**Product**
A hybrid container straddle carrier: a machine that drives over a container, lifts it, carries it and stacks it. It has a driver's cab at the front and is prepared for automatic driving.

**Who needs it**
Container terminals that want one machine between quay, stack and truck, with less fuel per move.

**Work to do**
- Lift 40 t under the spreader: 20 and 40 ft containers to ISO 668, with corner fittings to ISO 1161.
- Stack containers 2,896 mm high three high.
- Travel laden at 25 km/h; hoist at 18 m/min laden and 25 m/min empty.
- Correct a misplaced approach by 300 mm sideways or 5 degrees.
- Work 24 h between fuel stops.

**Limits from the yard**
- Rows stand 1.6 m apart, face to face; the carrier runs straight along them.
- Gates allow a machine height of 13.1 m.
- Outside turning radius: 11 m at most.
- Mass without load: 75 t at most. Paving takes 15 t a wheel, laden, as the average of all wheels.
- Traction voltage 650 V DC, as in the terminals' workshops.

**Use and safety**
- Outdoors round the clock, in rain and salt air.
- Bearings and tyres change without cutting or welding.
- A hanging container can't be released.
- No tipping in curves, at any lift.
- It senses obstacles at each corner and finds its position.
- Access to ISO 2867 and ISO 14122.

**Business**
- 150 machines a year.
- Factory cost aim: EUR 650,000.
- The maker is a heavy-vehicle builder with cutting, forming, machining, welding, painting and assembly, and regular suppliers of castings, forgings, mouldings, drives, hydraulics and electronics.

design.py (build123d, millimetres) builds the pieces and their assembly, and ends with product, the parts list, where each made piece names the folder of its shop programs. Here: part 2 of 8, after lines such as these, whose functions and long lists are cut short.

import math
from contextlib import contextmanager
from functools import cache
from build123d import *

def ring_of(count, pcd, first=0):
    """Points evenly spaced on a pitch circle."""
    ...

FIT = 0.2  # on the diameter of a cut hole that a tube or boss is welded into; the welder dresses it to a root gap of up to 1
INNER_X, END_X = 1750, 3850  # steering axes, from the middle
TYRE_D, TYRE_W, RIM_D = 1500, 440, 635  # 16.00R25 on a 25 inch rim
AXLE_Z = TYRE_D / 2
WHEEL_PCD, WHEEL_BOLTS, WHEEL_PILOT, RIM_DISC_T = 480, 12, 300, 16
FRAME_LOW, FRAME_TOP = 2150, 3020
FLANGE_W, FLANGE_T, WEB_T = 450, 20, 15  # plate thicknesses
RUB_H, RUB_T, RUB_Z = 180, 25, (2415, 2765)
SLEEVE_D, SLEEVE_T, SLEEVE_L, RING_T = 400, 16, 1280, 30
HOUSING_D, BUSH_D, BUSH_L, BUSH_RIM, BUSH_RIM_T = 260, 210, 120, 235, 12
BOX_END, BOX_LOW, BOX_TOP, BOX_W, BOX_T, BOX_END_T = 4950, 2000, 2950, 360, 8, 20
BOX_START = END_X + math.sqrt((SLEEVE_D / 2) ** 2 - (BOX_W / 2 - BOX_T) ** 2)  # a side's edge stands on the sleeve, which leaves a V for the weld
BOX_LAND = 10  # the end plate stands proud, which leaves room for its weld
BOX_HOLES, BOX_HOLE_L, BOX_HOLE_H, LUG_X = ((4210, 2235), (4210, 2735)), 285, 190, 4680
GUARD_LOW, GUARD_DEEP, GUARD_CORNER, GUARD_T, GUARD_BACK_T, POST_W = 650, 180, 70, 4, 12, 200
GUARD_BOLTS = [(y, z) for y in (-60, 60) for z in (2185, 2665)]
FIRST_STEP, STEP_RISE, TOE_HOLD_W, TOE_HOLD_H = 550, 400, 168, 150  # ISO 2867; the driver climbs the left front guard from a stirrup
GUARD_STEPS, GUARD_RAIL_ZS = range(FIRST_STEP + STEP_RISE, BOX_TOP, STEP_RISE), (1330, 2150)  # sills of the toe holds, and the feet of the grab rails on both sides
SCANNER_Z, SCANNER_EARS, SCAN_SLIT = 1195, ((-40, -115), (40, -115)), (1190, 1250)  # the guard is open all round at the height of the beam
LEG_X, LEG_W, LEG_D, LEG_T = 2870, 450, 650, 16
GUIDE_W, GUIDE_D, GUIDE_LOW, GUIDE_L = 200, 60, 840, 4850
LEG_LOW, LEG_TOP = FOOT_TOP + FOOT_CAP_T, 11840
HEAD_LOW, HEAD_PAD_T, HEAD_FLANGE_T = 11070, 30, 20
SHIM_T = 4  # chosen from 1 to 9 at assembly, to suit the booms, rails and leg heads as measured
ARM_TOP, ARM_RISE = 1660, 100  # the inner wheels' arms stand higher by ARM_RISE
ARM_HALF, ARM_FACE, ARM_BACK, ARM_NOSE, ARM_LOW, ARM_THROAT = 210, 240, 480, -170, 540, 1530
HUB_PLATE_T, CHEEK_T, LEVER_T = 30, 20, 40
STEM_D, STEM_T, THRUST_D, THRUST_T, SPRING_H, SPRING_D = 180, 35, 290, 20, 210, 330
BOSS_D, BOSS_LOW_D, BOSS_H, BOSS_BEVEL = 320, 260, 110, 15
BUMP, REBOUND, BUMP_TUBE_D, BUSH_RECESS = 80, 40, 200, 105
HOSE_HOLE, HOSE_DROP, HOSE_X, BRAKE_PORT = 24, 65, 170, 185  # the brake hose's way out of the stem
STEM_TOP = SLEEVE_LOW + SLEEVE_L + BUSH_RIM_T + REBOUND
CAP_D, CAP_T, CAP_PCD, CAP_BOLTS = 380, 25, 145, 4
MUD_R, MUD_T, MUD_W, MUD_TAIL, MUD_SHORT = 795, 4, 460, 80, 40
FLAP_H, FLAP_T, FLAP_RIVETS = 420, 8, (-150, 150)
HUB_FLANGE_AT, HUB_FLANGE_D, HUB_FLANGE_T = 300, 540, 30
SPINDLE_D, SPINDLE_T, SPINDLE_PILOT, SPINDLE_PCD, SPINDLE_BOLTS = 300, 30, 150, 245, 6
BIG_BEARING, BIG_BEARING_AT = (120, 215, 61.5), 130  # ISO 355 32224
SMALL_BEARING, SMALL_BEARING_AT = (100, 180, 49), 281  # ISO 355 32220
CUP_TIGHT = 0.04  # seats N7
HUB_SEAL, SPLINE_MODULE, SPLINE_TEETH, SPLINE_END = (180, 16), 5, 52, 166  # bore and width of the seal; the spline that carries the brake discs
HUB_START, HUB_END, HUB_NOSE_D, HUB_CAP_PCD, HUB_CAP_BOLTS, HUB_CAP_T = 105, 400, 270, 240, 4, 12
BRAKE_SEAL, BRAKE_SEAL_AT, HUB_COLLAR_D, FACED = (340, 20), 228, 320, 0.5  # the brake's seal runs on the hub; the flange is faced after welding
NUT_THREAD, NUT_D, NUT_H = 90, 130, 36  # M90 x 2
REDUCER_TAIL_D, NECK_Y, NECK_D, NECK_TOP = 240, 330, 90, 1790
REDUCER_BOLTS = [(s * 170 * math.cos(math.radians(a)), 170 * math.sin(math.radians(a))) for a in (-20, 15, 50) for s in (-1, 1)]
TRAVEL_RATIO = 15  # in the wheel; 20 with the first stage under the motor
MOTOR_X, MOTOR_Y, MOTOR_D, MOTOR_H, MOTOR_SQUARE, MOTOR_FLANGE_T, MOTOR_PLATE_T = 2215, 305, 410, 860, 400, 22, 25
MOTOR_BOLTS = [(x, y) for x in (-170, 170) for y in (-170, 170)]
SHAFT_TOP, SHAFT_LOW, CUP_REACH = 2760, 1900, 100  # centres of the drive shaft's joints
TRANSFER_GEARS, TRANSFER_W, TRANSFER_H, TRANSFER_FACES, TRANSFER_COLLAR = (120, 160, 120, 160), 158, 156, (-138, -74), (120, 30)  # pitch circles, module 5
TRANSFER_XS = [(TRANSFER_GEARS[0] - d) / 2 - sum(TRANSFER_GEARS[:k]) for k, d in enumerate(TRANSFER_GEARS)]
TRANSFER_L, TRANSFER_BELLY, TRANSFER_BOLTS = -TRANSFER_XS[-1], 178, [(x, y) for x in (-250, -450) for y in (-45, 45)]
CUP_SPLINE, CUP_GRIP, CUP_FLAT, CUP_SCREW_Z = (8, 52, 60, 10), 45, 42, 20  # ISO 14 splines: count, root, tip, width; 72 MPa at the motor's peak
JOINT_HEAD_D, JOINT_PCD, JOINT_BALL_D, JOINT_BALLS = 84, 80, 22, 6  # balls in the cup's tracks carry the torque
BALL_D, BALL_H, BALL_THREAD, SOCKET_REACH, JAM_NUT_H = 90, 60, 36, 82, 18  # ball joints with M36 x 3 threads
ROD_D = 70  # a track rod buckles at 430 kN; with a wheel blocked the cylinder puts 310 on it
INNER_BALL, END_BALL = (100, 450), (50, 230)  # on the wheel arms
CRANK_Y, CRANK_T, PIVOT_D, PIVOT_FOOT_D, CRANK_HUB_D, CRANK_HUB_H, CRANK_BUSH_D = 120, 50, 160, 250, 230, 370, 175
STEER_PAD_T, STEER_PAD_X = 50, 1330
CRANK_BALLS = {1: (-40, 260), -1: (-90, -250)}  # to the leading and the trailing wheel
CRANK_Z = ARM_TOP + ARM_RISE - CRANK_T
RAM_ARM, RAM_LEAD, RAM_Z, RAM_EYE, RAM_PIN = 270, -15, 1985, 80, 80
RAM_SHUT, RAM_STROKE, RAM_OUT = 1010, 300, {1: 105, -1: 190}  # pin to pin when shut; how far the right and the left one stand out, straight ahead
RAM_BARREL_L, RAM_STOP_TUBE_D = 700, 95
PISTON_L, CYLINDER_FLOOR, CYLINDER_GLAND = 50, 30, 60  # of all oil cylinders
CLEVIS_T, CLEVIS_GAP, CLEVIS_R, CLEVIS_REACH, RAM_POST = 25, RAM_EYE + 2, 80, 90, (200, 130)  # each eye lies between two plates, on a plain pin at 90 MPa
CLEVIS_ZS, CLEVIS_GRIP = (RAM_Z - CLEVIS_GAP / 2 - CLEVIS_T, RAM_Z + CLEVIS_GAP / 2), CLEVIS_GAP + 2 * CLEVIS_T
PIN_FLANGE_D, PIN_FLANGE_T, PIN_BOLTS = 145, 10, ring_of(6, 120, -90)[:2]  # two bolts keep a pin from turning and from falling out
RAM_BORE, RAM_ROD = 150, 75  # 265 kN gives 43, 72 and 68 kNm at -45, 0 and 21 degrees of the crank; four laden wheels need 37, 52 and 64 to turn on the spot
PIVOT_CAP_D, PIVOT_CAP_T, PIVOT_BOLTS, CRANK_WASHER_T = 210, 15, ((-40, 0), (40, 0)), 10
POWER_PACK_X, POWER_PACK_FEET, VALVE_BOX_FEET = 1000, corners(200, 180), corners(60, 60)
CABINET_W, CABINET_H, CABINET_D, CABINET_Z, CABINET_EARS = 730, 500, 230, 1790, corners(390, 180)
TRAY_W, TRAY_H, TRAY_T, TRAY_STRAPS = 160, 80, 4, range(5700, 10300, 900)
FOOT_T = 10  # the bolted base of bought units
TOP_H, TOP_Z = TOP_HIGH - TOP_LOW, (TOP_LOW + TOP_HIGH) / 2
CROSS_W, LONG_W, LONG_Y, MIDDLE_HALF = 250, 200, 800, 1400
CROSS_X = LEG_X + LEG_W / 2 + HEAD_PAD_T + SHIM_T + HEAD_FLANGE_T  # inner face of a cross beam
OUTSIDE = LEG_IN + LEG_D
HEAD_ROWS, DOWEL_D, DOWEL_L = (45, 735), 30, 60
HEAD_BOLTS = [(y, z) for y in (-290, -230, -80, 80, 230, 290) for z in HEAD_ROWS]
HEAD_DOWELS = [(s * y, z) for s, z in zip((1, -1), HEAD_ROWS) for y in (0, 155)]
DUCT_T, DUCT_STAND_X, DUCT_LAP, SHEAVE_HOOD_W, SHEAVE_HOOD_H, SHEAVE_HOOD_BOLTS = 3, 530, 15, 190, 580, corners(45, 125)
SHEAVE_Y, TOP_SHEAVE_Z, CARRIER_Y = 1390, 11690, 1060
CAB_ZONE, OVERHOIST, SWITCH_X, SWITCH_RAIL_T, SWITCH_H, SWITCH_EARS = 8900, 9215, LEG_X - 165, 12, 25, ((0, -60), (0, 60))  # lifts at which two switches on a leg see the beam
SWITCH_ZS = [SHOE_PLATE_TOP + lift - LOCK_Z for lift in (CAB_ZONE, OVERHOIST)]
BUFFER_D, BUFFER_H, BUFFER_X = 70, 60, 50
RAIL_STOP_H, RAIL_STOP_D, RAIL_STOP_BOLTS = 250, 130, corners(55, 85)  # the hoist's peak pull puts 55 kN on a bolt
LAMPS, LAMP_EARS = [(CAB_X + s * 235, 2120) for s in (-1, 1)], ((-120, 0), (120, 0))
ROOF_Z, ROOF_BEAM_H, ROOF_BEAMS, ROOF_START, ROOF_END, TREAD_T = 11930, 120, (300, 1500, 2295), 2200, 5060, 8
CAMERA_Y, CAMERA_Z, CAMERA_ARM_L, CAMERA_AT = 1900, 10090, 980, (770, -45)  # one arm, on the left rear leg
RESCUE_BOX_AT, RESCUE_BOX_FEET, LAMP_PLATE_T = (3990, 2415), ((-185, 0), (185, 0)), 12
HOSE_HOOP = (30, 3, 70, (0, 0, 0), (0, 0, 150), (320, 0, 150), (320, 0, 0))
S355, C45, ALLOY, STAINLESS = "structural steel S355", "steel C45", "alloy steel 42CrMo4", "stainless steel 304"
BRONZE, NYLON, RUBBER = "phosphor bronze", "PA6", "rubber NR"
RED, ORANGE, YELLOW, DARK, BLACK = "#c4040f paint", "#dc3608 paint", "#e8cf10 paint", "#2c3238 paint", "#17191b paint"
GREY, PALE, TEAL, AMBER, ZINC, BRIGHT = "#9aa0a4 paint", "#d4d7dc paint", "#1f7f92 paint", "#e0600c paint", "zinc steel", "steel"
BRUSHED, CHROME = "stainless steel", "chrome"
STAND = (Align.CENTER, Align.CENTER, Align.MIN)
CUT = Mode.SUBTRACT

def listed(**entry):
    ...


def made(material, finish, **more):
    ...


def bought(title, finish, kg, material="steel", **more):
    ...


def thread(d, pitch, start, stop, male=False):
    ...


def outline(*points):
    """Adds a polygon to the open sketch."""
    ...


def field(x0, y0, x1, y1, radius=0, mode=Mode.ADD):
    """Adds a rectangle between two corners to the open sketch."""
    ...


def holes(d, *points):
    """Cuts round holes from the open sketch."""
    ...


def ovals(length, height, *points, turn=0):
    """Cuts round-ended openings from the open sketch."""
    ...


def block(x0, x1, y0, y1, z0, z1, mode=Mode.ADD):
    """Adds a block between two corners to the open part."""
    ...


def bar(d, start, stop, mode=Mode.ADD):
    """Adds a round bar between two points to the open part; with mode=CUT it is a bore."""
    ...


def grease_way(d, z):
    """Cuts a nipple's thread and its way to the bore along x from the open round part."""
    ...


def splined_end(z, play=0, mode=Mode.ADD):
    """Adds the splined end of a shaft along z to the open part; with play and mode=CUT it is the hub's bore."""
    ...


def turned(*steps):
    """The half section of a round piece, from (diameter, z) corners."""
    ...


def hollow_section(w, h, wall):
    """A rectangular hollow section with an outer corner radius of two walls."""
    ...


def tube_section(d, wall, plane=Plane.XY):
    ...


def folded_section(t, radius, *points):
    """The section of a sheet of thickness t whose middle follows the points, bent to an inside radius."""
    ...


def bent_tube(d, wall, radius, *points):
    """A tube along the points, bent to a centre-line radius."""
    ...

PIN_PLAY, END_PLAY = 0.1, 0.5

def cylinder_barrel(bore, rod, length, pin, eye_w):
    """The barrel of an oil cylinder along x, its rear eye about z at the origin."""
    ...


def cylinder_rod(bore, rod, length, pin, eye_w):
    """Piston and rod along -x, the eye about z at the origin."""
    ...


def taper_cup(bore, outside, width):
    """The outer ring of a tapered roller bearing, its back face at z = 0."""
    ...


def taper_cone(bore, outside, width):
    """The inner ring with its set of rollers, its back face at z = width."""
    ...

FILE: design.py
@made(S355, ORANGE)
def make_rail_stop():
    with BuildPart() as part:
        block(-GUIDE_W / 2, GUIDE_W / 2, 0, RAIL_STOP_D, -RAIL_STOP_H / 2, RAIL_STOP_H / 2)
        for x, z in RAIL_STOP_BOLTS:
            bar(22, (x, 0, z), (x, RAIL_STOP_D, z), CUT)
        for x in (-BUFFER_X, BUFFER_X):
            bar(10, (x, RAIL_STOP_D - BUFFER_D / 2, -RAIL_STOP_H / 2), (x, RAIL_STOP_D - BUFFER_D / 2, 25 - RAIL_STOP_H / 2), CUT)  # M10
    return part.part


@bought("rubber crane buffer 70 x 60, stroke 30, with a bonded steel foot and stud M10 x 16", "black rubber", 0.35, RUBBER, threads=[thread(10, 1.5, (0, 0, 0), (0, 0, -16), True)])
def make_buffer():
    with BuildPart() as part:
        revolve(turned((0, -16), (10, -16), (10, 0), (BUFFER_D, 0), (BUFFER_D, BUFFER_H - 8), (BUFFER_D - 16, BUFFER_H), (0, BUFFER_H)), Axis.Z)
    return part.part


@made(S355, ORANGE)
def make_switch_rail():
    with BuildPart() as part:
        with BuildSketch():
            field(-20, SWITCH_ZS[0] - 90, 20, SWITCH_ZS[1] + 90)
            holes(10, *[(x, z + v) for z in SWITCH_ZS for x, v in SWITCH_EARS])  # M10
        extrude(amount=SWITCH_RAIL_T)
    return part.part


@bought("inductive safety switch, 25 mm range, two channels, 24 V, IP67", "yellow plastic", 0.3, "PA6")
def make_limit_switch():
    with BuildPart() as part:
        extrude(base_plate(40, 150, SWITCH_EARS), FOOT_T)
        block(-20, 20, -40, 40, FOOT_T, SWITCH_H)
    return part.part


@made(S355, ORANGE)
def make_leg_cap():
    with BuildPart() as part:
        with BuildSketch():
            RectangleRounded(LEG_W - LEG_T, LEG_D - LEG_T, 2 * LEG_T)
        extrude(amount=10)
    return part.part


@made(S355, ORANGE)
def make_head_pad():
    with BuildPart() as part:
        with BuildSketch():
            field(-LEG_D / 2, 0, LEG_D / 2, LEG_TOP - HEAD_LOW)
            holes(24, *HEAD_BOLTS)  # M24
            holes(DOWEL_D, *HEAD_DOWELS)
        extrude(amount=HEAD_PAD_T)
    return part.part


@made(S355, ORANGE)
def make_guide_rail():
    with BuildPart() as part:
        extrude(hollow_section(GUIDE_W, GUIDE_D, 8), GUIDE_L)
    return part.part


@made(S355, RED)
def make_box_side():
    with BuildPart() as part:
        with BuildSketch():
            field(0, 0, BOX_END - BOX_LAND - BOX_START, BOX_TOP - BOX_LOW)
            ovals(BOX_HOLE_L, BOX_HOLE_H, *[(x - BOX_START, z - BOX_LOW) for x, z in BOX_HOLES])
        extrude(amount=BOX_T)
    return part.part


@made(S355, RED)
def make_box_lid():
    with BuildPart() as part:
        with BuildSketch():
            field(BOX_START - END_X - 20, BOX_T - BOX_W / 2, BOX_END - BOX_LAND - END_X, BOX_W / 2 - BOX_T)
            holes(SLEEVE_D + FIT, (0, 0))
        extrude(amount=BOX_T)
    return part.part


@made(S355, RED)
def make_box_end():
    with BuildPart() as part:
        with BuildSketch():
            field(BOX_T - BOX_W / 2, BOX_T, BOX_W / 2 - BOX_T, BOX_TOP - BOX_LOW - BOX_T)
            holes(20, *[(y, z - BOX_LOW) for y, z in GUARD_BOLTS])  # M20
            holes(40, (0, 450))  # for the scanner's cable
        extrude(amount=BOX_END_T)
    return part.part


@made(S355, RED)
def make_box_rub_rail():
    with BuildPart() as part:
        Box(RUB_T, RUB_H, 570, align=STAND)
    return part.part


@made(S355, RED)
def make_lifting_lug():
    with BuildPart() as part:
        with BuildSketch():
            outline((-250, 0), (250, 0), (250, 50), (70, 60), (30, 125), (-30, 125), (-70, 60), (-250, 50))
            holes(45, (0, 70))
        extrude(amount=20)
    return part.part


@made(S355, YELLOW)
def make_guard_back():
    with BuildPart() as part:
        with BuildSketch():
            field(-BOX_W / 2, 0, BOX_W / 2, BOX_TOP - GUARD_LOW)
            holes(22, *[(y, z - GUARD_LOW) for y, z in GUARD_BOLTS])
            holes(10, *[(y, z + SCANNER_Z - GUARD_LOW) for y, z in SCANNER_EARS])  # M10
            holes(40, (0, BOX_LOW + 450 - GUARD_LOW))
        extrude(amount=GUARD_BACK_T)
    return part.part


def guard_shell(low, top):
    half, tip = (BOX_W - GUARD_T) / 2, GUARD_DEEP - GUARD_T / 2
    with BuildPart() as part:
        extrude(folded_section(GUARD_T, 2 * GUARD_T, (0, -half), (tip - GUARD_CORNER, -half), (tip, GUARD_CORNER - half), (tip, half - GUARD_CORNER), (tip - GUARD_CORNER, half), (0, half)), top - low)
        with BuildSketch(Plane.YZ.offset(tip)):
            field(-TOE_HOLD_W / 2, GUARD_STEPS[0] - low, TOE_HOLD_W / 2, SCANNER_Z + 100 - low)  # the scanner goes in over the lowest toe hold
            for z in GUARD_STEPS[1:]:  # the bolts are reached through two of them
                field(-TOE_HOLD_W / 2, z - low, TOE_HOLD_W / 2, z + TOE_HOLD_H - low, 15)
        extrude(amount=GUARD_T, both=True, mode=CUT)
    return part.part


@made(S355, YELLOW)
def make_guard_nose():
    return guard_shell(SCAN_SLIT[1], BOX_TOP)


@made(S355, YELLOW)
def make_guard_toe():
    return guard_shell(GUARD_LOW, SCAN_SLIT[0])


@made(S355, YELLOW)
def make_guard_post():
    with BuildPart() as part:
        extrude(hollow_section(POST_W, BOX_W, 6), BOX_LOW - GUARD_LOW - 5)
    return part.part


@made(S355, YELLOW)
def make_guard_tread():
    with BuildPart() as part:  # behind a toe hold
        with BuildSketch():
            field(0, -100, GUARD_DEEP - GUARD_T, 100)
            ovals(140, 20, (70, 0), (125, 0), turn=90)
        extrude(amount=TREAD_T)
    return part.part


@made(S355, YELLOW)
def make_stirrup_cheek():
    with BuildPart() as part:
        with BuildSketch():
            outline((0, 80), (110, 80), (190, -60), (190, -160), (0, 0))
        extrude(amount=TREAD_T)
    return part.part


@bought("outdoor safety laser scanner, 190 degrees, 24 V 25 W, on its bracket", GREY, 4, "aluminium")
def make_scanner():
    with BuildPart() as part:
        with BuildSketch():
            field(-60, -135, 60, 92)
            holes(11, *SCANNER_EARS)
        extrude(amount=10)
        block(-76, 76, -92, 92, 10, 85)
        bar(152, (0, -92, 85), (0, -10, 85))
        bar(120, (0, -10, 85), (0, 60, 85))
        bar(152, (0, 60, 85), (0, 92, 85))
    return part.part


# ---- Wheel arms and springs
def arm_cheek(top):
    with BuildPart() as part:
        with BuildSketch():
            outline((ARM_FACE, ARM_LOW), (ARM_FACE + 110, ARM_LOW), (ARM_BACK, 1100), (ARM_BACK, top - LEVER_T), (ARM_NOSE, top - LEVER_T), (ARM_NOSE, ARM_THROAT + 30), (ARM_NOSE + 120, ARM_THROAT), (ARM_FACE, ARM_THROAT))
        extrude(amount=CHEEK_T)
    return part.part


@made(S355, RED)
def make_end_arm_cheek():
    return arm_cheek(ARM_TOP)


@made(S355, RED)
def make_inner_arm_cheek():
    return arm_cheek(ARM_TOP + ARM_RISE)


@made(S355, RED)
def make_spindle_plate():
    with BuildPart() as part:
        with BuildSketch():
            field(-ARM_HALF, ARM_LOW - AXLE_Z, ARM_HALF, ARM_TOP - LEVER_T - AXLE_Z)
            holes(SPINDLE_PILOT + 1.5, (0, 0))
            holes(26, *ring_of(SPINDLE_BOLTS, SPINDLE_PCD))
            holes(HOSE_HOLE, (HOSE_X, ARM_TOP - HOSE_DROP - AXLE_Z), (0, BRAKE_PORT))
        extrude(amount=HUB_PLATE_T)
    return part.part


@made(S355, RED)
def make_reducer_plate():
    with BuildPart() as part:
        with BuildSketch():
            field(-ARM_HALF, ARM_LOW - AXLE_Z, ARM_HALF, ARM_TOP + ARM_RISE - LEVER_T - AXLE_Z)
            ovals(2 * (REDUCER_TAIL_D + 2), REDUCER_TAIL_D + 2, (0, -REDUCER_TAIL_D / 2 - 1), turn=90)  # the reducer goes in from below
            holes(26, *REDUCER_BOLTS)
            holes(HOSE_HOLE, (HOSE_X, ARM_TOP + ARM_RISE - HOSE_DROP - AXLE_Z))
        extrude(amount=HUB_PLATE_T)
    return part.part


@made(S355, RED)
def make_arm_back():
    with BuildPart() as part:
        block(-ARM_HALF, ARM_HALF, 0, 480, 0, WEB_T)
    return part.part


@made(S355, RED)
def make_arm_throat():
    with BuildPart() as part:
        with BuildSketch():
            field(-ARM_HALF, ARM_NOSE, ARM_HALF, ARM_FACE)
            holes(BOSS_LOW_D + FIT, (0, 0))
        extrude(amount=CHEEK_T)
    return part.part


def arm_lever(balls, *more):
    with BuildPart() as part:
        with BuildSketch():
            field(-250, ARM_NOSE - 20, 250, ARM_BACK + 25, 60)
            holes(BOSS_D + FIT, (0, 0))
            holes(BALL_THREAD, *balls)  # M36 x 3
            for d, at in more:
                holes(d, at)
        extrude(amount=LEVER_T)
    return part.part


@made(S355, RED)
def make_end_lever():
    return arm_lever([(-END_BALL[0], END_BALL[1])])


@made(S355, RED)
def make_inner_lever():
    return arm_lever([(s * INNER_BALL[0], INNER_BALL[1]) for s in (-1, 1)], (NECK_D + 4, (0, NECK_Y)))


@made(S355, RED)
def make_stem_boss():
    bore, bevel = STEM_D + FIT, BOSS_BEVEL
    with BuildPart() as part:
        revolve(turned((bore + 2 * bevel, -BOSS_H), (BOSS_LOW_D - 2 * bevel, -BOSS_H), (BOSS_LOW_D, bevel - BOSS_H), (BOSS_LOW_D, -LEVER_T), (BOSS_D, -LEVER_T), (BOSS_D, -bevel),
                       (BOSS_D - 2 * bevel, 0), (bore + 2 * bevel, 0), (bore, -bevel), (bore, bevel - BOSS_H)), Axis.Z)
        bar(HOSE_HOLE, (0, 0, -HOSE_DROP), (BOSS_D, 0, -HOSE_DROP), CUT)
    return part.part


@made(S355, CHROME)
def make_stem():
    length = STEM_TOP - ARM_TOP + BOSS_H
    with BuildPart() as part:  # hard-chromed; ground hollow bar as sold, being too long for the lathe
        extrude(tube_section(STEM_D, STEM_T), -length)
        for x, y in ring_of(CAP_BOLTS, CAP_PCD):
            bar(16, (x, y, 0), (x, y, -35), CUT)  # M16
        bar(HOSE_HOLE, (0, 0, ARM_TOP - HOSE_DROP - STEM_TOP), (STEM_D, 0, ARM_TOP - HOSE_DROP - STEM_TOP), CUT)
    return part.part


@made(S355, RED)
def make_stem_cap():
    with BuildPart() as part:
        with BuildSketch():
            Circle(CAP_D / 2)
            holes(60, (0, 0))  # the brake hose runs down the stem
            holes(18, *ring_of(CAP_BOLTS, CAP_PCD))
        extrude(amount=CAP_T)
    return part.part


@made(S355, RED)
def make_hose_hoop():
    return bent_tube(*HOSE_HOOP)


@made(S355, RED)
def make_bump_tube():
    with BuildPart() as part:  # stands on the thrust ring, between stem and spring
        extrude(tube_section(BUMP_TUBE_D, 8), SPRING_H + BUSH_RECESS - BUSH_RIM_T - BUMP)
    return part.part


@made(BRONZE, "bronze")
def make_thrust_ring():
    with BuildPart() as part:
        revolve(turned((STEM_D + 13, 0), (THRUST_D, 0), (THRUST_D, THRUST_T), (STEM_D + 1, THRUST_T), (STEM_D + 1, 6)), Axis.Z)
    return part.part


@bought("hollow rubber spring 330 x 210 fitted, 250 free, 1.6 kN/mm, with bonded steel end plates", "black rubber", 20, "rubber")
def make_rubber_spring():
    seat, high = SLEEVE_D - 2 * SLEEVE_T + 14, SPRING_H - 18  # the upper plate bears on the sleeve's mouth
    with BuildPart() as part:
        ribs = [(d, high * (k + f) / 4) for k in range(4) for d, f in ((THRUST_D, 0), (SPRING_D, 0.3), (SPRING_D, 0.7))]
        revolve(turned((BUMP_TUBE_D + 6, 0), *ribs, (THRUST_D, high), (seat, high), (seat, SPRING_H), (BUMP_TUBE_D + 6, SPRING_H)), Axis.Z)
    return part.part


def mudguard(reach):
    """Rolled over the tyre from the level of the axle to reach degrees past the top, with a straight tail for each flap."""
    tails = (1, -1) if reach == 90 else (1,)
    with BuildPart() as part:
        with BuildSketch():
            with BuildLine():
                CenterArc((0, 0), MUD_R + MUD_T / 2, 0, 90 + reach)
                for s in tails:
                    Line((s * (MUD_R + MUD_T / 2), 0), (s * (MUD_R + MUD_T / 2), -MUD_TAIL))
            trace(line_width=MUD_T)
        extrude(amount=MUD_W / 2, both=True)
        for z in FLAP_RIVETS:
            bar(8.2, (-2 * MUD_R, -50, z), (2 * MUD_R, -50, z), CUT)
    return part.part


@made(S355, RED)
def make_inner_mudguard():
    return mudguard(90)


@made(S355, RED)
def make_end_mudguard():
    return mudguard(MUD_SHORT)


def skirt(reach):
    with BuildPart() as part:
        with BuildSketch():
            Circle(MUD_R + MUD_T)
            field(-reach, 260, MUD_R + 10, MUD_R + 10, mode=Mode.INTERSECT)
            field(-ARM_HALF, ARM_THROAT - AXLE_Z - 2, ARM_HALF, MUD_R + 10, mode=CUT)
        extrude(amount=MUD_T)
    return part.part


@made(S355, RED)
def make_inner_skirt():
    return skirt(MUD_R)


@made(S355, RED)
def make_end_skirt():
    return skirt(500)


@made(RUBBER, "black rubber")
def make_mud_flap():
    with BuildPart() as part:
        with BuildSketch():
            field(-TYRE_W / 2, -FLAP_H, TYRE_W / 2, 0, 15)
            holes(8.2, *[(y, -50) for y in FLAP_RIVETS])
        extrude(amount=FLAP_T)
    return part.part


@listed(bought="RIVET 8x12")
def make_flap_rivet():
    with BuildPart() as part:
        revolve(turned((0, 4.8), (8, 3.6), (14, 0), (8, 0), (8, -12), (14, -12), (8, -15.6), (0, -16.8)), Axis.Z)
    return part.part


# ---- Wheels and hubs; z points outboard from the arm's face
WHEEL = "wheel, radial tyre 16.00R25 at 10 bar on a five-piece rim 11.25-25"


@bought(WHEEL, "black rubber", 260, "rubber")
def make_tyre():
    half = TYRE_W / 2
    with BuildPart() as part:
        with BuildSketch(Plane.XZ) as section:
            outline((RIM_D / 2, -143), (372, -143), (400, -190), (560, -half), (AXLE_Z, -half + 15), (AXLE_Z, half - 15), (560, half), (400, 190), (372, 143), (RIM_D / 2, 143))
            fillet(section.vertices().filter_by(lambda v: v.X > 500), 60)
            field(RIM_D / 2 - 80, -105, AXLE_Z - 70, 105, 60, CUT)
            for z in (-105, -35, 35, 105):  # tread grooves
                field(AXLE_Z - 22, z - 9, AXLE_Z + 1, z + 9, mode=CUT)
        revolve(axis=Axis.Z)
    return part.part


@bought(WHEEL, PALE, 150)
def make_rim():
    disc = HUB_FLANGE_AT + HUB_FLANGE_T - ARM_FACE
    with BuildPart() as part:
        revolve(turned((WHEEL_PILOT + 0.5, disc), (600, disc), (610, disc - 10), (610, -160), (742, -160), (742, -143), (RIM_D, -143), (RIM_D, 143), (742, 143), (760, 160), (752, 172), (690, 166), (680, 180), (650, 180), (640, 160),
                       (610, 150), (580, disc + RIM_DISC_T), (WHEEL_PILOT + 0.5, disc + RIM_DISC_T)), Axis.Z)
        for x, y in ring_of(WHEEL_BOLTS, WHEEL_PCD):
            bar(26, (x, y, disc), (x, y, disc + RIM_DISC_T), CUT)
    return part.part


@made(ALLOY, BRIGHT, threads=[thread(NUT_THREAD, 2, (0, 0, 375), (0, 0, SMALL_BEARING_AT + SMALL_BEARING[2]), True)])
def make_spindle():
    big, small, seat_end = BIG_BEARING[0] - 0.02, SMALL_BEARING[0] - 0.02, SMALL_BEARING_AT + SMALL_BEARING[2] - 2  # seats g6: the cones slide, and the nut sets their play
    land, relief = HUB_SEAL[0], BIG_BEARING_AT - 6
    with BuildPart() as part:
        revolve(turned((0, -20), (SPINDLE_PILOT - 2, -20), (SPINDLE_PILOT, -19), (SPINDLE_PILOT, 0), (SPINDLE_D, 0), (SPINDLE_D, SPINDLE_T), (land, SPINDLE_T), (land, relief - 1), (land - 2, relief), (140, relief), (140, BIG_BEARING_AT),
                       (big, BIG_BEARING_AT), (big, 195), (small, 260), (small, seat_end - 1), (small - 2, seat_end), (NUT_THREAD, seat_end), (NUT_THREAD, 373), (NUT_THREAD - 4, 375), (0, 375)), Axis.Z)
        revolve(turned((NUT_THREAD - 3, seat_end), (small, seat_end), (small, seat_end + 4), (NUT_THREAD - 3, seat_end + 4)), Axis.Z, mode=CUT)  # thread relief
        for x, y in ring_of(SPINDLE_BOLTS, SPINDLE_PCD):
            bar(26, (x, y, 0), (x, y, SPINDLE_T), CUT)
    return part.part


def spline_section(play=0):
    """The involute spline of the hub's nose, 20 degrees, with a tooth on the x axis."""
    pitch = SPLINE_MODULE * SPLINE_TEETH / 2
    involute = lambda r: (lambda a: math.tan(a) - a)(math.acos(pitch * math.cos(math.radians(20)) / r))
    half = lambda r: math.pi / 2 / SPLINE_TEETH + involute(pitch) - involute(r) + play / r
    radii = (pitch - 1.25 * SPLINE_MODULE + play, pitch, pitch + SPLINE_MODULE + play)
    with BuildSketch() as section:
        with BuildLine():
            for k in range(SPLINE_TEETH):
                at = lambda r, side, tooth=k: Vector(r, 0).rotate(Axis.Z, 360 * tooth / SPLINE_TEETH + side * math.degrees(half(r)))
                ThreePointArc(*[at(r, -1) for r in radii])
                ThreePointArc(*[at(radii[2], side) for side in (-1, 0, 1)])
                ThreePointArc(*[at(r, 1) for r in radii[::-1]])
                Line(at(radii[0], 1), at(radii[0], -1, k + 1))
        make_face()
    return section.sketch


def hub_section(stock=0):
    """The hub's half section, with stock a side for finishing its seats after the flange is welded on."""
    big, small, shoulder = BIG_BEARING[1] - CUP_TIGHT, SMALL_BEARING[1] - CUP_TIGHT, BIG_BEARING_AT + BIG_BEARING[2]
    relief = (246, SPLINE_END), (246, SPLINE_END + 38), (HUB_NOSE_D, SPLINE_END + 38)  # the hob runs out here
    collar = [(d, HUB_FLANGE_AT + z) for d, z in ((WHEEL_PILOT, -20), (HUB_COLLAR_D, -20), (HUB_COLLAR_D, FACED), (WHEEL_PILOT, FACED))]
    return turned((big + 2, HUB_START), (HUB_NOSE_D - 2, HUB_START), (HUB_NOSE_D, HUB_START + 1), (HUB_NOSE_D, SPLINE_END), *relief, (WHEEL_PILOT, 220), *collar, (WHEEL_PILOT, HUB_END - 1), (WHEEL_PILOT - 2, HUB_END), (small + 8, HUB_END),
                  (small - 2 * stock, HUB_END - 4 - stock), (small - 2 * stock, SMALL_BEARING_AT), (160, SMALL_BEARING_AT), (160, shoulder), (big - 2 * stock, shoulder), (big - 2 * stock, HUB_START + 1 + stock))


@made(S355, PALE)
def make_hub():
    with BuildPart() as part:
        revolve(hub_section(), Axis.Z)
        with BuildSketch(Plane.XY.offset(HUB_START)):
            Circle(HUB_NOSE_D / 2 + 1)
            add(spline_section(), mode=CUT)
        extrude(amount=SPLINE_END - HUB_START, mode=CUT)
        for x, y in ring_of(HUB_CAP_BOLTS, HUB_CAP_PCD):
            bar(10, (x, y, HUB_END), (x, y, HUB_END - 32), CUT)  # M10
    return part.part


@made(S355, PALE)
def make_hub_flange():
    with BuildPart() as part:
        with BuildSketch():
            Circle(HUB_FLANGE_D / 2)
            holes(WHEEL_PILOT + FIT, (0, 0))
            holes(24, *ring_of(WHEEL_BOLTS, WHEEL_PCD))  # M24
        extrude(amount=HUB_FLANGE_T - FACED)
    return part.part


@made(S355, PALE)
def make_hub_cap():
    spigot = SMALL_BEARING[1] - 0.2
    with BuildPart() as part:
        revolve(turned((0, -8), (spigot - 2, -8), (spigot, -7), (spigot, 0), (280, 0), (280, HUB_CAP_T - 1), (278, HUB_CAP_T), (190, HUB_CAP_T), (150, 30), (0, 30)), Axis.Z)
        for x, y in ring_of(HUB_CAP_BOLTS, HUB_CAP_PCD):
            bar(11, (x, y, 0), (x, y, HUB_CAP_T), CUT)
    return part.part


@bought("taper roller bearing 32224, 120 x 215 x 61.5", BRIGHT, 2.6)
def make_inner_bearing_cup():
    return taper_cup(*BIG_BEARING)


@bought("taper roller bearing 32224, 120 x 215 x 61.5", BRIGHT, 6)
def make_inner_bearing_cone():
    return taper_cone(*BIG_BEARING)


@bought("taper roller bearing 32220, 100 x 180 x 49", BRIGHT, 1.5)
def make_outer_bearing_cup():
    return taper_cup(*SMALL_BEARING)


@bought("taper roller bearing 32220, 100 x 180 x 49", BRIGHT, 3.2)
def make_outer_bearing_cone():
    return taper_cone(*SMALL_BEARING)


def shaft_seal(bore, outside, wide):
    with BuildPart() as part:
        revolve(turned((bore, 0), (outside, 0), (outside, wide), (outside - 10, wide), (outside - 10, 4), (bore + 10, 4), (bore + 6, 12), (bore, 12)), Axis.Z)
    return part.part


@bought("shaft seal DIN 3760 180 x 215 x 16, NBR", "black rubber", 0.3, "rubber NBR")
def make_hub_seal():
    return shaft_seal(HUB_SEAL[0], BIG_BEARING[1], HUB_SEAL[1])


@bought("shaft seal DIN 3760 AS 300 x 340 x 20, NBR, with dust lip", "black rubber", 0.6, "rubber NBR")
def make_brake_seal():
    return shaft_seal(WHEEL_PILOT, *BRAKE_SEAL)


@bought("O-ring 180 x 3, NBR", "black rubber", 0.005, "rubber NBR")
def make_cap_seal():
    with BuildPart() as part:  # squeezed by a fifth in the hub's chamfer
        Torus(SMALL_BEARING[1] / 2 + 1.5, 1.5)
    return part.part


def round_nut(bore, d, high):
    with BuildPart() as part:
        with BuildSketch():
            Circle(d / 2)
            holes(bore, (0, 0))
            with PolarLocations(d / 2, 4):
                Rectangle(8, 10, mode=CUT)
        extrude(amount=high)
    return part.part


@bought("self-locking slotted round nut M90 x 2", BRIGHT, 1.8, threads=[thread(NUT_THREAD, 2, (0, 0, 0), (0, 0, NUT_H))])
def make_lock_nut():
    return round_nut(NUT_THREAD, NUT_D, NUT_H)

PARKING_BRAKE = "spring-applied wet disc wheel brake, 25 kNm, released at 100 bar, splined bore, with an O-ring in its mounting face"


@bought(PARKING_BRAKE, DARK, 68, threads=[thread(24, 3, (x, y, 0), (x, y, 34)) for x, y in ring_of(SPINDLE_BOLTS, SPINDLE_PCD)])
def make_parking_brake():
    seat = BRAKE_SEAL_AT - SPINDLE_T
    mouth = seat + BRAKE_SEAL[1] + 2
    lip = (370, 165), (370, mouth), (BRAKE_SEAL[0] + 2, mouth), (BRAKE_SEAL[0], mouth - 1), (BRAKE_SEAL[0], seat), (WHEEL_PILOT + 10, seat), (WHEEL_PILOT + 10, 135)
    with BuildPart() as part:
        revolve(turned((HUB_SEAL[0] + 0.2, 0), (430, 0), (430, 150), *lip, (390, 135), (390, 80), (280, 80), (280, 40), (HUB_SEAL[0] + 0.2, 40)), Axis.Z)
        for x, y in ring_of(SPINDLE_BOLTS, SPINDLE_PCD):
            bar(24, (x, y, 0), (x, y, 34), CUT)
    return part.part


@bought(PARKING_BRAKE, BRIGHT, 15)
def make_parking_discs():
    with BuildPart() as part:
        revolve(turned((0, 80.3), (389.6, 80.3), (389.6, 134.7), (0, 134.7)), Axis.Z)
        extrude(Pos(0, 0, 80) * spline_section(0.3), 55, mode=CUT)
    return part.part


REDUCER = f"wheel drive: bevel and planetary reducer {TRAVEL_RATIO}:1, 25 kNm, with wet disc brake, taper roller bearings and face seals"
DRIVE_SHAFT = "constant-velocity drive shaft, 4 kNm, two sealed ball joints for 2500 rpm at 10 degrees, sliding spline"


@bought(REDUCER, RED, 180, threads=[thread(24, 3, (x, y, 0), (x, y, 40)) for x, y in REDUCER_BOLTS])
def make_reducer_case():
    neck = ARM_FACE - NECK_Y
    with BuildPart() as part:
        revolve(turned((0, -190), (REDUCER_TAIL_D - 50, -190), (REDUCER_TAIL_D, -160), (REDUCER_TAIL_D, 0), (420, 0), (420, 200), (300, 200), (300, 60), (200, 60), (200, -160), (0, -160)), Axis.Z)
        bar(NECK_D, (0, 105, neck), (0, NECK_TOP - AXLE_Z, neck))
        bar(CUP_SPLINE[2] + 0.1, (0, 0, neck), (0, NECK_TOP - AXLE_Z, neck), CUT)
        for x, y in REDUCER_BOLTS:
            bar(24, (x, y, 0), (x, y, 40), CUT)
    return part.part


@bought(REDUCER, PALE, 190, threads=[thread(24, 3, (x, y, HUB_FLANGE_AT + HUB_FLANGE_T), (x, y, HUB_FLANGE_AT)) for x, y in ring_of(WHEEL_BOLTS, WHEEL_PCD)])
def make_reducer_hub():
    face = HUB_FLANGE_AT + HUB_FLANGE_T
    with BuildPart() as part:
        revolve(turned((0, -159.8), (80, -159.8), (80, 60.2), (299.9, 60.2), (299.9, 200.2), (420, 200.2), (420, HUB_FLANGE_AT), (HUB_FLANGE_D, HUB_FLANGE_AT), (HUB_FLANGE_D, face), (WHEEL_PILOT, face), (WHEEL_PILOT, 435), (280, 450), (180, 450), (170, 460), (0, 460)), Axis.Z)
        for x, y in ring_of(WHEEL_BOLTS, WHEEL_PCD):
            bar(24, (x, y, HUB_FLANGE_AT), (x, y, face), CUT)
    return part.part


@bought(REDUCER, BRIGHT, 24)
def make_reducer_input():
    d, end = CUP_SPLINE[2], SHAFT_LOW - CUP_REACH - AXLE_Z
    with BuildPart() as part:
        revolve(turned((0, 41), (50, 41), (80, 70), (80, 88), (d, 88), (d, end), (0, end)), Axis.Z)
        splined_end(end)
        bar(10.5, (0, CUP_FLAT - 21, end + CUP_SCREW_Z), (0, d, end + CUP_SCREW_Z), CUT)  # takes the cup's retaining screw
    return part.part


# ---- Travel motors and drive shafts
TRAVEL_MOTOR = "induction travel motor 60 kW, 400 V 115 A, 480 Nm rated, 1200 Nm peak, 2200 rpm, with speed encoder"


def travel_motor():
    with BuildPart() as part:
        with BuildSketch():
            RectangleRounded(MOTOR_SQUARE, MOTOR_SQUARE, 25)
            holes(18, *MOTOR_BOLTS)
        extrude(amount=MOTOR_FLANGE_T)
        revolve(turned((0, MOTOR_FLANGE_T), (330, MOTOR_FLANGE_T), (MOTOR_D - 30, 120), (MOTOR_D - 30, 640), (MOTOR_D, 650), (MOTOR_D, 750), (330, 790), (300, 790), (300, 815), (350, 815), (330, MOTOR_H), (0, MOTOR_H)), Axis.Z)
        with BuildSketch(Plane.XY.offset(140)):
            with PolarLocations(MOTOR_D / 2 - 12, 16, 11.25):
                Rectangle(22, 12)  # cooling ribs
        extrude(amount=480)
        block(-110, 110, -290, -150, 330, 600)  # terminal box
        recess = TRANSFER_COLLAR[0] + 0.04  # centres the motor on the gearbox
        revolve(turned((0, 0), (recess, 0), (recess, 6), (60.1, 6), (60.1, 100), (241, 100), (241, 620), (60.1, 620), (60.1, 760), (0, 760)), Axis.Z, mode=CUT)
    return part.part


@bought(TRAVEL_MOTOR, AMBER, 290)
def make_travel_stator():
    return travel_motor()


@bought(TRAVEL_MOTOR, TEAL, 290)
def make_teal_travel_stator():
    return travel_motor()


@bought(TRAVEL_MOTOR, BRIGHT, 120)
def make_travel_rotor():
    end = -MOTOR_PLATE_T
    with BuildPart() as part:
        revolve(turned((0, end), (60, end), (60, 100.2), (240, 100.2), (240, 619.8), (60, 619.8), (60, 750), (0, 750)), Axis.Z)
        splined_end(end - CUP_GRIP)
    return part.part


@made(S355, RED)
def make_motor_plate():
    with BuildPart() as part:
        with BuildSketch():
            field(-MOTOR_SQUARE / 2 - 10, -FLANGE_W / 2 + 40 - MOTOR_Y, MOTOR_SQUARE / 2 + 10, MOTOR_SQUARE / 2 + 5, 20)
            field(-TRANSFER_L - TRANSFER_W / 2, -TRANSFER_W / 2, 0, TRANSFER_W / 2, 20)
            holes(TRANSFER_COLLAR[0] + 4, (0, 0))
            holes(18, *TRANSFER_BOLTS)
            holes(16, *MOTOR_BOLTS)  # M16
        extrude(amount=MOTOR_PLATE_T)
    return part.part


TRANSFER = "spur reduction gearbox 4:3, 420 between centres, 2000 Nm, 2500 rpm, in oil, with roller bearings and shaft seals"


@bought(TRANSFER, RED, 70, "cast iron", threads=[thread(16, 2, (x, y, 0), (x, y, -32)) for x, y in TRANSFER_BOLTS])
def make_transfer_case():
    (low, high), (collar, tall) = TRANSFER_FACES, TRANSFER_COLLAR
    with BuildPart() as part:
        with BuildSketch(), Locations((-TRANSFER_L / 2, 0)):
            SlotCenterToCenter(TRANSFER_L, TRANSFER_W)
        extrude(amount=-TRANSFER_H)
        with BuildSketch(Plane.XY.offset(-TRANSFER_H)), Locations((-TRANSFER_L / 2, 0)):
            SlotCenterToCenter(TRANSFER_L, TRANSFER_BELLY)
        extrude(amount=TRANSFER_H + high + 7)
        revolve(turned((62, 0), (collar, 0), (collar, tall - 1), (collar - 2, tall), (62, tall)), Axis.Z)
        for x, d in zip(TRANSFER_XS, TRANSFER_GEARS):
            bar(d + 4, (x, 0, low - 0.2), (x, 0, high + 0.2), CUT)
            bar(50.1, (x, 0, low - 13), (x, 0, high + 13), CUT)
        for x in TRANSFER_XS[::2]:
            bar(85.1, (x, 0, high), (x, 0, -2), CUT)
        bar(62, (0, 0, -2), (0, 0, 0), CUT)
        bar(CUP_SPLINE[2] + 0.1, (-TRANSFER_L, 0, low), (-TRANSFER_L, 0, -TRANSFER_H), CUT)
        for x, y in TRANSFER_BOLTS:
            bar(16, (x, y, 0), (x, y, -32), CUT)
    return part.part


def transfer_gear(k):
    low, high = TRANSFER_FACES
    with BuildPart() as part:  # its teeth are left out
        bar(TRANSFER_GEARS[k] - 0.2, (0, 0, low), (0, 0, high))
        bar(50, (0, 0, low - 12), (0, 0, high + 12))
    return part.part


@bought(TRANSFER, BRIGHT, 8)
def make_transfer_wheel():
    with BuildPart() as part:  # the pinion on the motor's spline, and the second idler
        add(transfer_gear(0))
        bar(85, (0, 0, TRANSFER_FACES[1]), (0, 0, -3))
        splined_end(-CUP_GRIP - 2, 0.06, CUT)
    return part.part


@bought(TRANSFER, BRIGHT, 10)
def make_transfer_idler():
    return transfer_gear(1)


@bought(TRANSFER, BRIGHT, 11)
def make_transfer_output():
    d, end = CUP_SPLINE[2], SHAFT_TOP + CUP_REACH - FRAME_TOP
    with BuildPart() as part:
        add(transfer_gear(-1))
        bar(d, (0, 0, TRANSFER_FACES[0]), (0, 0, end))
        splined_end(end - CUP_GRIP)
        bar(10.5, (0, CUP_FLAT - 21, end - CUP_SCREW_Z), (0, d, end - CUP_SCREW_Z), CUT)  # takes the cup's retaining screw
    return part.part


@bought(DRIVE_SHAFT, BLACK, 4, threads=[thread(10, 1.5, (0, CUP_FLAT, CUP_SCREW_Z - CUP_REACH), (0, CUP_SPLINE[1] / 2, CUP_SCREW_Z - CUP_REACH))])
def make_joint_cup():
    screw = CUP_SCREW_Z - CUP_REACH
    with BuildPart() as part:
        revolve(turned((0, 14), (116, 14), (116, -35), (90, -60), (90, -CUP_REACH), (0, -CUP_REACH)), Axis.Z)
        Sphere(JOINT_HEAD_D / 2 + 0.05, mode=CUT)
        for x, y in ring_of(JOINT_BALLS, JOINT_PCD, 30):
            bar(JOINT_BALL_D + 1, (x, y, -20), (x, y, 14), CUT)
        splined_end(-CUP_REACH, 0.06, CUT)
        bar(30, (0, CUP_FLAT, screw), (0, 50, screw), CUT)
        bar(10, (0, 0, screw), (0, CUP_FLAT, screw), CUT)  # M10
    return part.part


def joint_head():
    with BuildPart() as part:  # the inner race of a ball joint with its balls; the cage is left out
        Sphere(JOINT_HEAD_D / 2)
        with PolarLocations(JOINT_PCD / 2, JOINT_BALLS, 30):
            Sphere(JOINT_BALL_D / 2, rotation=(0, 90, 0))
    return part.part


@bought(DRIVE_SHAFT, BLACK, 16)
def make_drive_tube():
    with BuildPart() as part:
        add(joint_head())
        revolve(turned((0, 0), (38, 0), (38, 90), (76, 130), (76, 640), (0, 640)), Axis.Z)
        block(-19.05, 19.05, -19.05, 19.05, 220, 640, CUT)  # the sliding spline
    return part.part


@bought(DRIVE_SHAFT, BLACK, 8)
def make_drive_spline():
    with BuildPart() as part:
        Sphere(JOINT_HEAD_D / 2)  # the lower joint's balls are left out
        bar(38, (0, 0, 0), (0, 0, 100))
        block(-19, 19, -19, 19, 100, 540)
    return part.part


# ---- Steering
BALL_JOINT = "steering ball joint, 90 mm ball, 42CrMo4 stud with a 90 mm seating collar, threads M36 x 3 with locking patch, 350 kN"


@bought(BALL_JOINT, BRIGHT, 4.4, threads=[thread(BALL_THREAD, 3, (0, 0, 0), (0, 0, -36), True)])
def make_ball_stud():
    with BuildPart() as part:  # the preloaded collar takes the bending; the neck bears a blocked wheel's 310 kN at 330 MPa
        with BuildSketch():
            RegularPolygon(BALL_D / 2, 6, major_radius=False)
        extrude(amount=16)
        revolve(turned((0, -36), (BALL_THREAD, -36), (BALL_THREAD, 16), (78, 16), (66, 30), (0, 30)), Axis.Z)
        with Locations((0, 0, BALL_H)):
            Sphere(BALL_D / 2)
    return part.part


@bought(BALL_JOINT, BLACK, 3.4, threads=[thread(BALL_THREAD, 3, (SOCKET_REACH - JAM_NUT_H - 4, 0, 0), (SOCKET_REACH + 60, 0, 0), True)])
def make_ball_socket():
    with BuildPart() as part:
        revolve(turned((0, -20), (118, -20), (118, 24), (70, 48), (0, 48)), Axis.Z)
        bar(BALL_THREAD, (BALL_D / 2 + 5, 0, 0), (SOCKET_REACH + 60, 0, 0))
        Sphere(BALL_D / 2 + 0.05, mode=CUT)
    return part.part


@bought("thin nut M36 x 3, ISO 8675", ZINC, 0.22, threads=[thread(BALL_THREAD, 3, (0, 0, 0), (0, 0, JAM_NUT_H))])
def make_jam_nut():
    with BuildPart() as part:
        with BuildSketch():
            RegularPolygon(27.5, 6, major_radius=False)
            holes(BALL_THREAD, (0, 0))
        extrude(amount=JAM_NUT_H)
    return part.part


def steering_rod(start, stop):
    length = math.dist(start, stop) - 2 * SOCKET_REACH
    with BuildPart() as part:
        Cylinder(ROD_D / 2, length, align=STAND)
        for z0, z1 in ((0, 75), (length, length - 75)):
            bar(BALL_THREAD, (0, 0, z0), (0, 0, z1), CUT)  # M36 x 3
    return part.part


def crank_ball(s):
    return (CRANK_BALLS[s][0], CRANK_Y + CRANK_BALLS[s][1], CRANK_Z + CRANK_T + BALL_H)


def inner_ball(s, toward):
    return (s * (INNER_X + toward * INNER_BALL[0]), INNER_BALL[1], ARM_TOP + ARM_RISE + BALL_H)


def end_ball(s):
    return (s * (END_X - END_BALL[0]), END_BALL[1], ARM_TOP + BALL_H)


@made(C45, BLACK)
def make_drag_rod():
    return steering_rod(crank_ball(-1), inner_ball(-1, -1))  # toward the leading wheel each ball joint is screwed out by 14


@made(C45, BLACK)
def make_track_rod():
    return steering_rod(inner_ball(1, 1), end_ball(1))


@made(S355, RED)
def make_crank():
    with BuildPart() as part:
        with BuildSketch() as shape:
            outline((-115, 330), (35, 330), (175, 0), (-10, -325), (-170, -315), (-175, 0))
            fillet(shape.vertices(), 40)
            holes(CRANK_HUB_D + FIT, (0, 0))
            holes(BALL_THREAD, *CRANK_BALLS.values())  # M36 x 3
        extrude(amount=CRANK_T)
    return part.part


@made(S355, RED)
def make_ram_lever():
    boss, reach = 150, math.hypot(RAM_ARM, RAM_LEAD)
    taper = math.asin((boss - CLEVIS_R) / reach)
    flank = [(r * math.cos(taper), y - r * math.sin(taper)) for r, y in ((boss, 0), (CLEVIS_R, -reach))]
    with BuildPart() as part:
        with BuildSketch():
            Circle(boss)
            outline(*flank, *[(-x, y) for x, y in flank[::-1]])
            with Locations((0, -reach)):
                Circle(CLEVIS_R)
            holes(CRANK_HUB_D + FIT, (0, 0))
            holes(RAM_PIN, (0, -reach))
            holes(10, *[(x, y - reach) for x, y in PIN_BOLTS])  # M10
        extrude(amount=CLEVIS_T)
    return part.part


@made(S355, RED)
def make_crank_hub():
    seat, core = CRANK_BUSH_D, CRANK_BUSH_D - 10
    with BuildPart() as part:
        revolve(turned((seat + 2, 0), (CRANK_HUB_D, 0), (CRANK_HUB_D, CRANK_HUB_H), (seat + 2, CRANK_HUB_H), (seat, CRANK_HUB_H - 1),
                       (seat, CRANK_HUB_H - 81), (core, CRANK_HUB_H - 81), (core, 81), (seat, 81), (seat, 1)), Axis.Z)
        grease_way(CRANK_HUB_D, CRANK_HUB_H / 2)
    return part.part


@made(BRONZE, "bronze")
def make_crank_bush():
    seat = CRANK_BUSH_D + 0.1
    with BuildPart() as part:
        revolve(turned((PIVOT_D + 8, 0), (seat, 0), (seat, 79), (seat - 2, 80), (PIVOT_D, 80), (PIVOT_D, 4)), Axis.Z)
    return part.part


@made(S355, RED)
def make_steering_pad():
    with BuildPart() as part:  # leads the moment of pivot or post to both webs
        block(-200, 200, -FLANGE_W / 2 - 10, FLANGE_W / 2 + 40, 0, STEER_PAD_T)
    return part.part


@made(S355, ZINC)
def make_pivot_cap():
    with BuildPart() as part:
        with BuildSketch():
            Circle(PIVOT_CAP_D / 2)
            holes(18, *PIVOT_BOLTS)
        extrude(amount=PIVOT_CAP_T)
    return part.part


@made(BRONZE, "bronze")
def make_crank_washer():
    with BuildPart() as part:
        revolve(turned((PIVOT_D, 0), (PIVOT_CAP_D, 0), (PIVOT_CAP_D, CRANK_WASHER_T), (PIVOT_D, CRANK_WASHER_T)), Axis.Z)
    return part.part


@made(S355, RED)
def make_crank_pivot():
    shank, seat = PIVOT_D - 0.3, FRAME_LOW - STEER_PAD_T - CRANK_Z + 20 - CRANK_HUB_H - END_PLAY
    end = seat + CRANK_HUB_H + CRANK_WASHER_T + END_PLAY
    with BuildPart() as part:  # its foot is welded on, and its end takes a bolted cap
        revolve(turned((0, 0), (PIVOT_FOOT_D, 0), (PIVOT_FOOT_D, seat), (shank + 6, seat), (shank, seat + 3), (shank, end - 1), (shank - 2, end), (0, end)), Axis.Z)
        for x, y in PIVOT_BOLTS:
            bar(16, (x, y, end), (x, y, end - 42), CUT)  # M16
    return part.part


@made(S355, RED)
def make_ram_post():
    with BuildPart() as part:
        Box(*RAM_POST, FRAME_LOW - STEER_PAD_T - CLEVIS_ZS[0] + 15, align=STAND)
    return part.part


@made(S355, RED)
def make_ram_lug():
    with BuildPart() as part:
        with BuildSketch():
            Circle(CLEVIS_R)
            outline((0, -CLEVIS_R), (CLEVIS_REACH, -RAM_POST[1] / 2), (CLEVIS_REACH, RAM_POST[1] / 2), (0, CLEVIS_R))
            holes(RAM_PIN, (0, 0))
            holes(10, *PIN_BOLTS)  # M10
        extrude(amount=CLEVIS_T)
    return part.part


@made(C45, ZINC)
def make_crank_pin():
    shank, tip = RAM_PIN - PIN_PLAY, CLEVIS_GRIP + 4
    with BuildPart() as part:
        revolve(turned((0, -PIN_FLANGE_T), (PIN_FLANGE_D, -PIN_FLANGE_T), (PIN_FLANGE_D, 0), (shank, 0), (shank, tip - 2), (shank - 4, tip), (0, tip)), Axis.Z)
        for x, y in PIN_BOLTS:
            bar(11, (x, y, -PIN_FLANGE_T), (x, y, 0), CUT)
    return part.part


STEERING_RAM = f"hydraulic cylinder 150/75 x {RAM_STROKE} with stop tube, eyes for 80 mm pins, 200 bar, with position sensor"


@bought(STEERING_RAM, RED, 44)
def make_steering_barrel():
    return cylinder_barrel(RAM_BORE, RAM_ROD, RAM_BARREL_L, RAM_PIN, RAM_EYE)


@bought(STEERING_RAM, "chrome", 37)
def make_steering_piston():
    length, gland = RAM_SHUT - RAM_PIN - CYLINDER_FLOOR, RAM_BARREL_L - CYLINDER_GLAND - RAM_SHUT
    with BuildPart() as part:
        add(cylinder_rod(RAM_BORE, RAM_ROD, length, RAM_PIN, RAM_EYE))
        bar(RAM_STOP_TUBE_D, (PISTON_L - length, 0, 0), (gland - RAM_STROKE, 0, 0))  # meets the gland at full stroke
    return part.part


# ---- Units on the side frames
def base_plate(w, d, feet, hole=11):
    """The bolted base of a bought unit, for M10 bolts."""
    with BuildSketch() as base:
        Rectangle(w, d)
        holes(hole, *feet)
    return base.sketch


@bought("hydraulic power pack 11 kW with its 650 V DC drive, 60 l/min to 95 bar, 28 l/min at 200 bar, with relief valve, tank, filter and oil cooler", RED, 210)
def make_power_pack():
    with BuildPart() as part:
        extrude(base_plate(800, 400, POWER_PACK_FEET), FOOT_T)
        block(-400, -20, -160, 160, FOOT_T, 900)  # tank and cooler
        block(-120, 30, -80, 80, 900, 960)
        for y in (-160, 160):
            for z in range(530, 860, 42):
                block(-360, -70, y - 12, y + 12, z, z + 34, CUT)  # grille
        bar(240, (130, 0, FOOT_T), (130, 0, 420))  # motor and pump
        bar(130, (130, 0, 420), (130, 0, 540))
        bar(130, (330, 0, FOOT_T), (330, 0, 460))  # filter
    return part.part


@bought("brake and steering valve station, 200 bar, port relief 150 bar on the steering piston, 24 V, with a safety valve that shuts off steering and vents the spring brakes without current", RED, 45, threads=[thread(36, 3, (120, 0, 330), (120, 0, 290))])
def make_valve_station():
    with BuildPart() as part:
        extrude(base_plate(480, 400, POWER_PACK_FEET), FOOT_T)
        block(40, 200, -80, 80, FOOT_T, 330)
        block(-200, -60, -110, 110, FOOT_T, 170)
        for y in (-60, 60):
            bar(55, (-130, y, 170), (-130, y, 360))  # proportional valves
        bar(36, (120, 0, 330), (120, 0, 290), CUT)
    return part.part


@bought("hydraulic accumulator 20 l, 210 bar, port M36 x 3", AMBER, 55, threads=[thread(36, 3, (0, 0, 0), (0, 0, -32), True)])
def make_accumulator():
    with BuildPart() as part:
        Cylinder(140, 530, align=STAND)
        fillet(part.edges().filter_by(GeomType.CIRCLE), 60)
        bar(36, (0, 0, 0), (0, 0, -32))
    return part.part


@bought("side frame I/O box on a post, 24 V, CAN, IP65", BLACK, 16)
def make_valve_box():
    with BuildPart() as part:
        extrude(base_plate(160, 160, VALVE_BOX_FEET), FOOT_T)
        bar(45, (0, 0, FOOT_T), (0, 0, 360))
        block(-330, 70, -40, 40, 350, 610)
    return part.part


@made(S355, RED)
def make_cabinet_bracket():
    with BuildPart() as part:
        with BuildSketch():
            field(-420, -220, 420, FRAME_LOW - CABINET_Z)
            holes(10, *CABINET_EARS)  # M10
            ovals(560, 90, (0, 300))
        extrude(amount=10)
    return part.part


STOP_THREAD = (22, 1.5)


@bought("side frame cabinet with main switch, hour meter and display, 24 V, IP65", GREY, 45, threads=[thread(*STOP_THREAD, (-280, 160, CABINET_D - 20), (-280, 160, CABINET_D - 40))])
def make_side_cabinet():
    with BuildPart() as part:
        extrude(base_plate(820, 420, CABINET_EARS), FOOT_T)
        block(-CABINET_W / 2, CABINET_W / 2, -CABINET_H / 2, CABINET_H / 2, FOOT_T, CABINET_D)
        block(-330, 330, -215, 215, CABINET_D - 20, CABINET_D, CUT)  # the door lies back
        block(-90, 90, 90, 170, CABINET_D - 20, CABINET_D - 12)  # display
        for x, z in ((-160, 130), (-60, 30), (-60, -40), (-60, -110), (260, 110), (260, -110)):  # main switch, buttons and locks
            bar(40, (x, z, CABINET_D - 20), (x, z, CABINET_D - 5))
        bar(22, (-280, 160, CABINET_D - 40), (-280, 160, CABINET_D), CUT)
    return part.part


@bought("emergency stop button, 40 mm head, turn to release, 2 NC", "red plastic", 0.04, "PA6", threads=[thread(*STOP_THREAD, (0, 0, 0), (0, 0, -16), True)])
def make_stop_button():
    with BuildPart() as part:
        revolve(turned((0, -16), (22, -16), (22, 0), (30, 0), (30, 14), (40, 14), (40, 24), (28, 30), (0, 30)), Axis.Z)
    return part.part


@bought("stop button box with cable gland, IP66", YELLOW, 1.2, "aluminium", threads=[thread(*STOP_THREAD, (0, 0, 100), (0, 0, 80))])
def make_stop_box():
    with BuildPart() as part:
        extrude(base_plate(160, 160, VALVE_BOX_FEET), FOOT_T)
        block(-40, 40, -40, 40, FOOT_T, 100)
        block(-35, 35, -35, 35, FOOT_T, 80, CUT)
        bar(22, (0, 0, 80), (0, 0, 100), CUT)
        bar(8.2, (0, 0, 40), (0, 40, 40), CUT)  # cable gland
    return part.part


def channel(w, h, length):
    with BuildPart() as part:
        with BuildSketch():
            field(-w / 2, 0, w / 2, h)
            field(TRAY_T - w / 2, TRAY_T, w / 2 - TRAY_T, h, mode=CUT)
        extrude(amount=length)
    return part.part


@made(S355, GREY)
def make_cable_tray():
    return channel(TRAY_W, TRAY_H, 5900)


@made(S355, ORANGE)
def make_tray_strap():
    with BuildPart() as part:
        Box(6, 60, TRAY_W + 20)
    return part.part


@made(S355, BLACK)
def make_camera_arm():
    x, y = CAMERA_AT
    with BuildPart() as part:
        with BuildSketch():
            outline((0, -130), (0, 130), (220, 35), (CAMERA_ARM_L, 35), (CAMERA_ARM_L, -35), (220, -35))
            field(x - 145, y - 50, x + 145, 0, 15)
            holes(10, *[(x + u, y + v) for u, v in LAMP_EARS])  # M10
        extrude(amount=LAMP_PLATE_T)
    return part.part


@bought("LED work lamp with camera, 24 V 60 W", PALE, 2.5, "aluminium")
def make_work_lamp():
    with BuildPart() as part:
        extrude(base_plate(270, 50, LAMP_EARS), FOOT_T)
        with BuildSketch(Plane.XY.offset(FOOT_T)):
            SlotOverall(190, 100)
        extrude(amount=70)
        for x in (-45, 45):  # two sunk lenses
            bar(80, (x, 0, FOOT_T + 64), (x, 0, FOOT_T + 70), CUT)
    return part.part


# ---- Top frame
@made(S355, ORANGE)
def make_cross_beam():
    with BuildPart() as part:
        extrude(hollow_section(CROSS_W, TOP_H, 16), OUTSIDE, both=True)
    return part.part


@made(S355, ORANGE)
def make_middle_beam():
    with BuildPart() as part:
        extrude(hollow_section(LONG_W, TOP_H, 12), MIDDLE_HALF, both=True)
        for x, y in [(u, s * CARRIER_Y + v) for s in (-1, 1) for u, v in SHEAVE_HOOD_BOLTS]:
            bar(10, (x, TOP_H / 2, y), (x, TOP_H / 2 - 20, y), CUT)  # M10
    return part.part


@made(S355, ORANGE)
def make_long_beam():
    with BuildPart() as part:
        extrude(hollow_section(LONG_W, TOP_H, 12), CROSS_X - LONG_W / 2)
    return part.part


@made(S355, ORANGE)
def make_head_flange():
    with BuildPart() as part:
        with BuildSketch():
            field(-LEG_D / 2, 0, LEG_D / 2, LEG_TOP - HEAD_LOW)
            holes(26, *HEAD_BOLTS)
            holes(DOWEL_D, *HEAD_DOWELS)  # drilled and reamed with the pad, once the portal stands square
        extrude(amount=HEAD_FLANGE_T)
    return part.part


@made(S355, BRIGHT)
def make_head_shim():
    with BuildPart() as part:
        with BuildSketch():
            field(-LEG_D / 2, 0, LEG_D / 2, LEG_TOP - HEAD_LOW)
            holes(DOWEL_D + 2, *HEAD_BOLTS, *HEAD_DOWELS)
        extrude(amount=SHIM_T)
    return part.part


@made(S355, ORANGE)
def make_cross_beam_cap():
    wide, high = CROSS_W + HEAD_FLANGE_T, LEG_TOP - HEAD_LOW
    with BuildPart() as part:
        with BuildSketch():
            outline((0, 0), (wide - 40, 20), (wide, 60), (wide, high - 50), (wide - 40, high - 20), (0, high))
        extrude(amount=10)
    return part.part
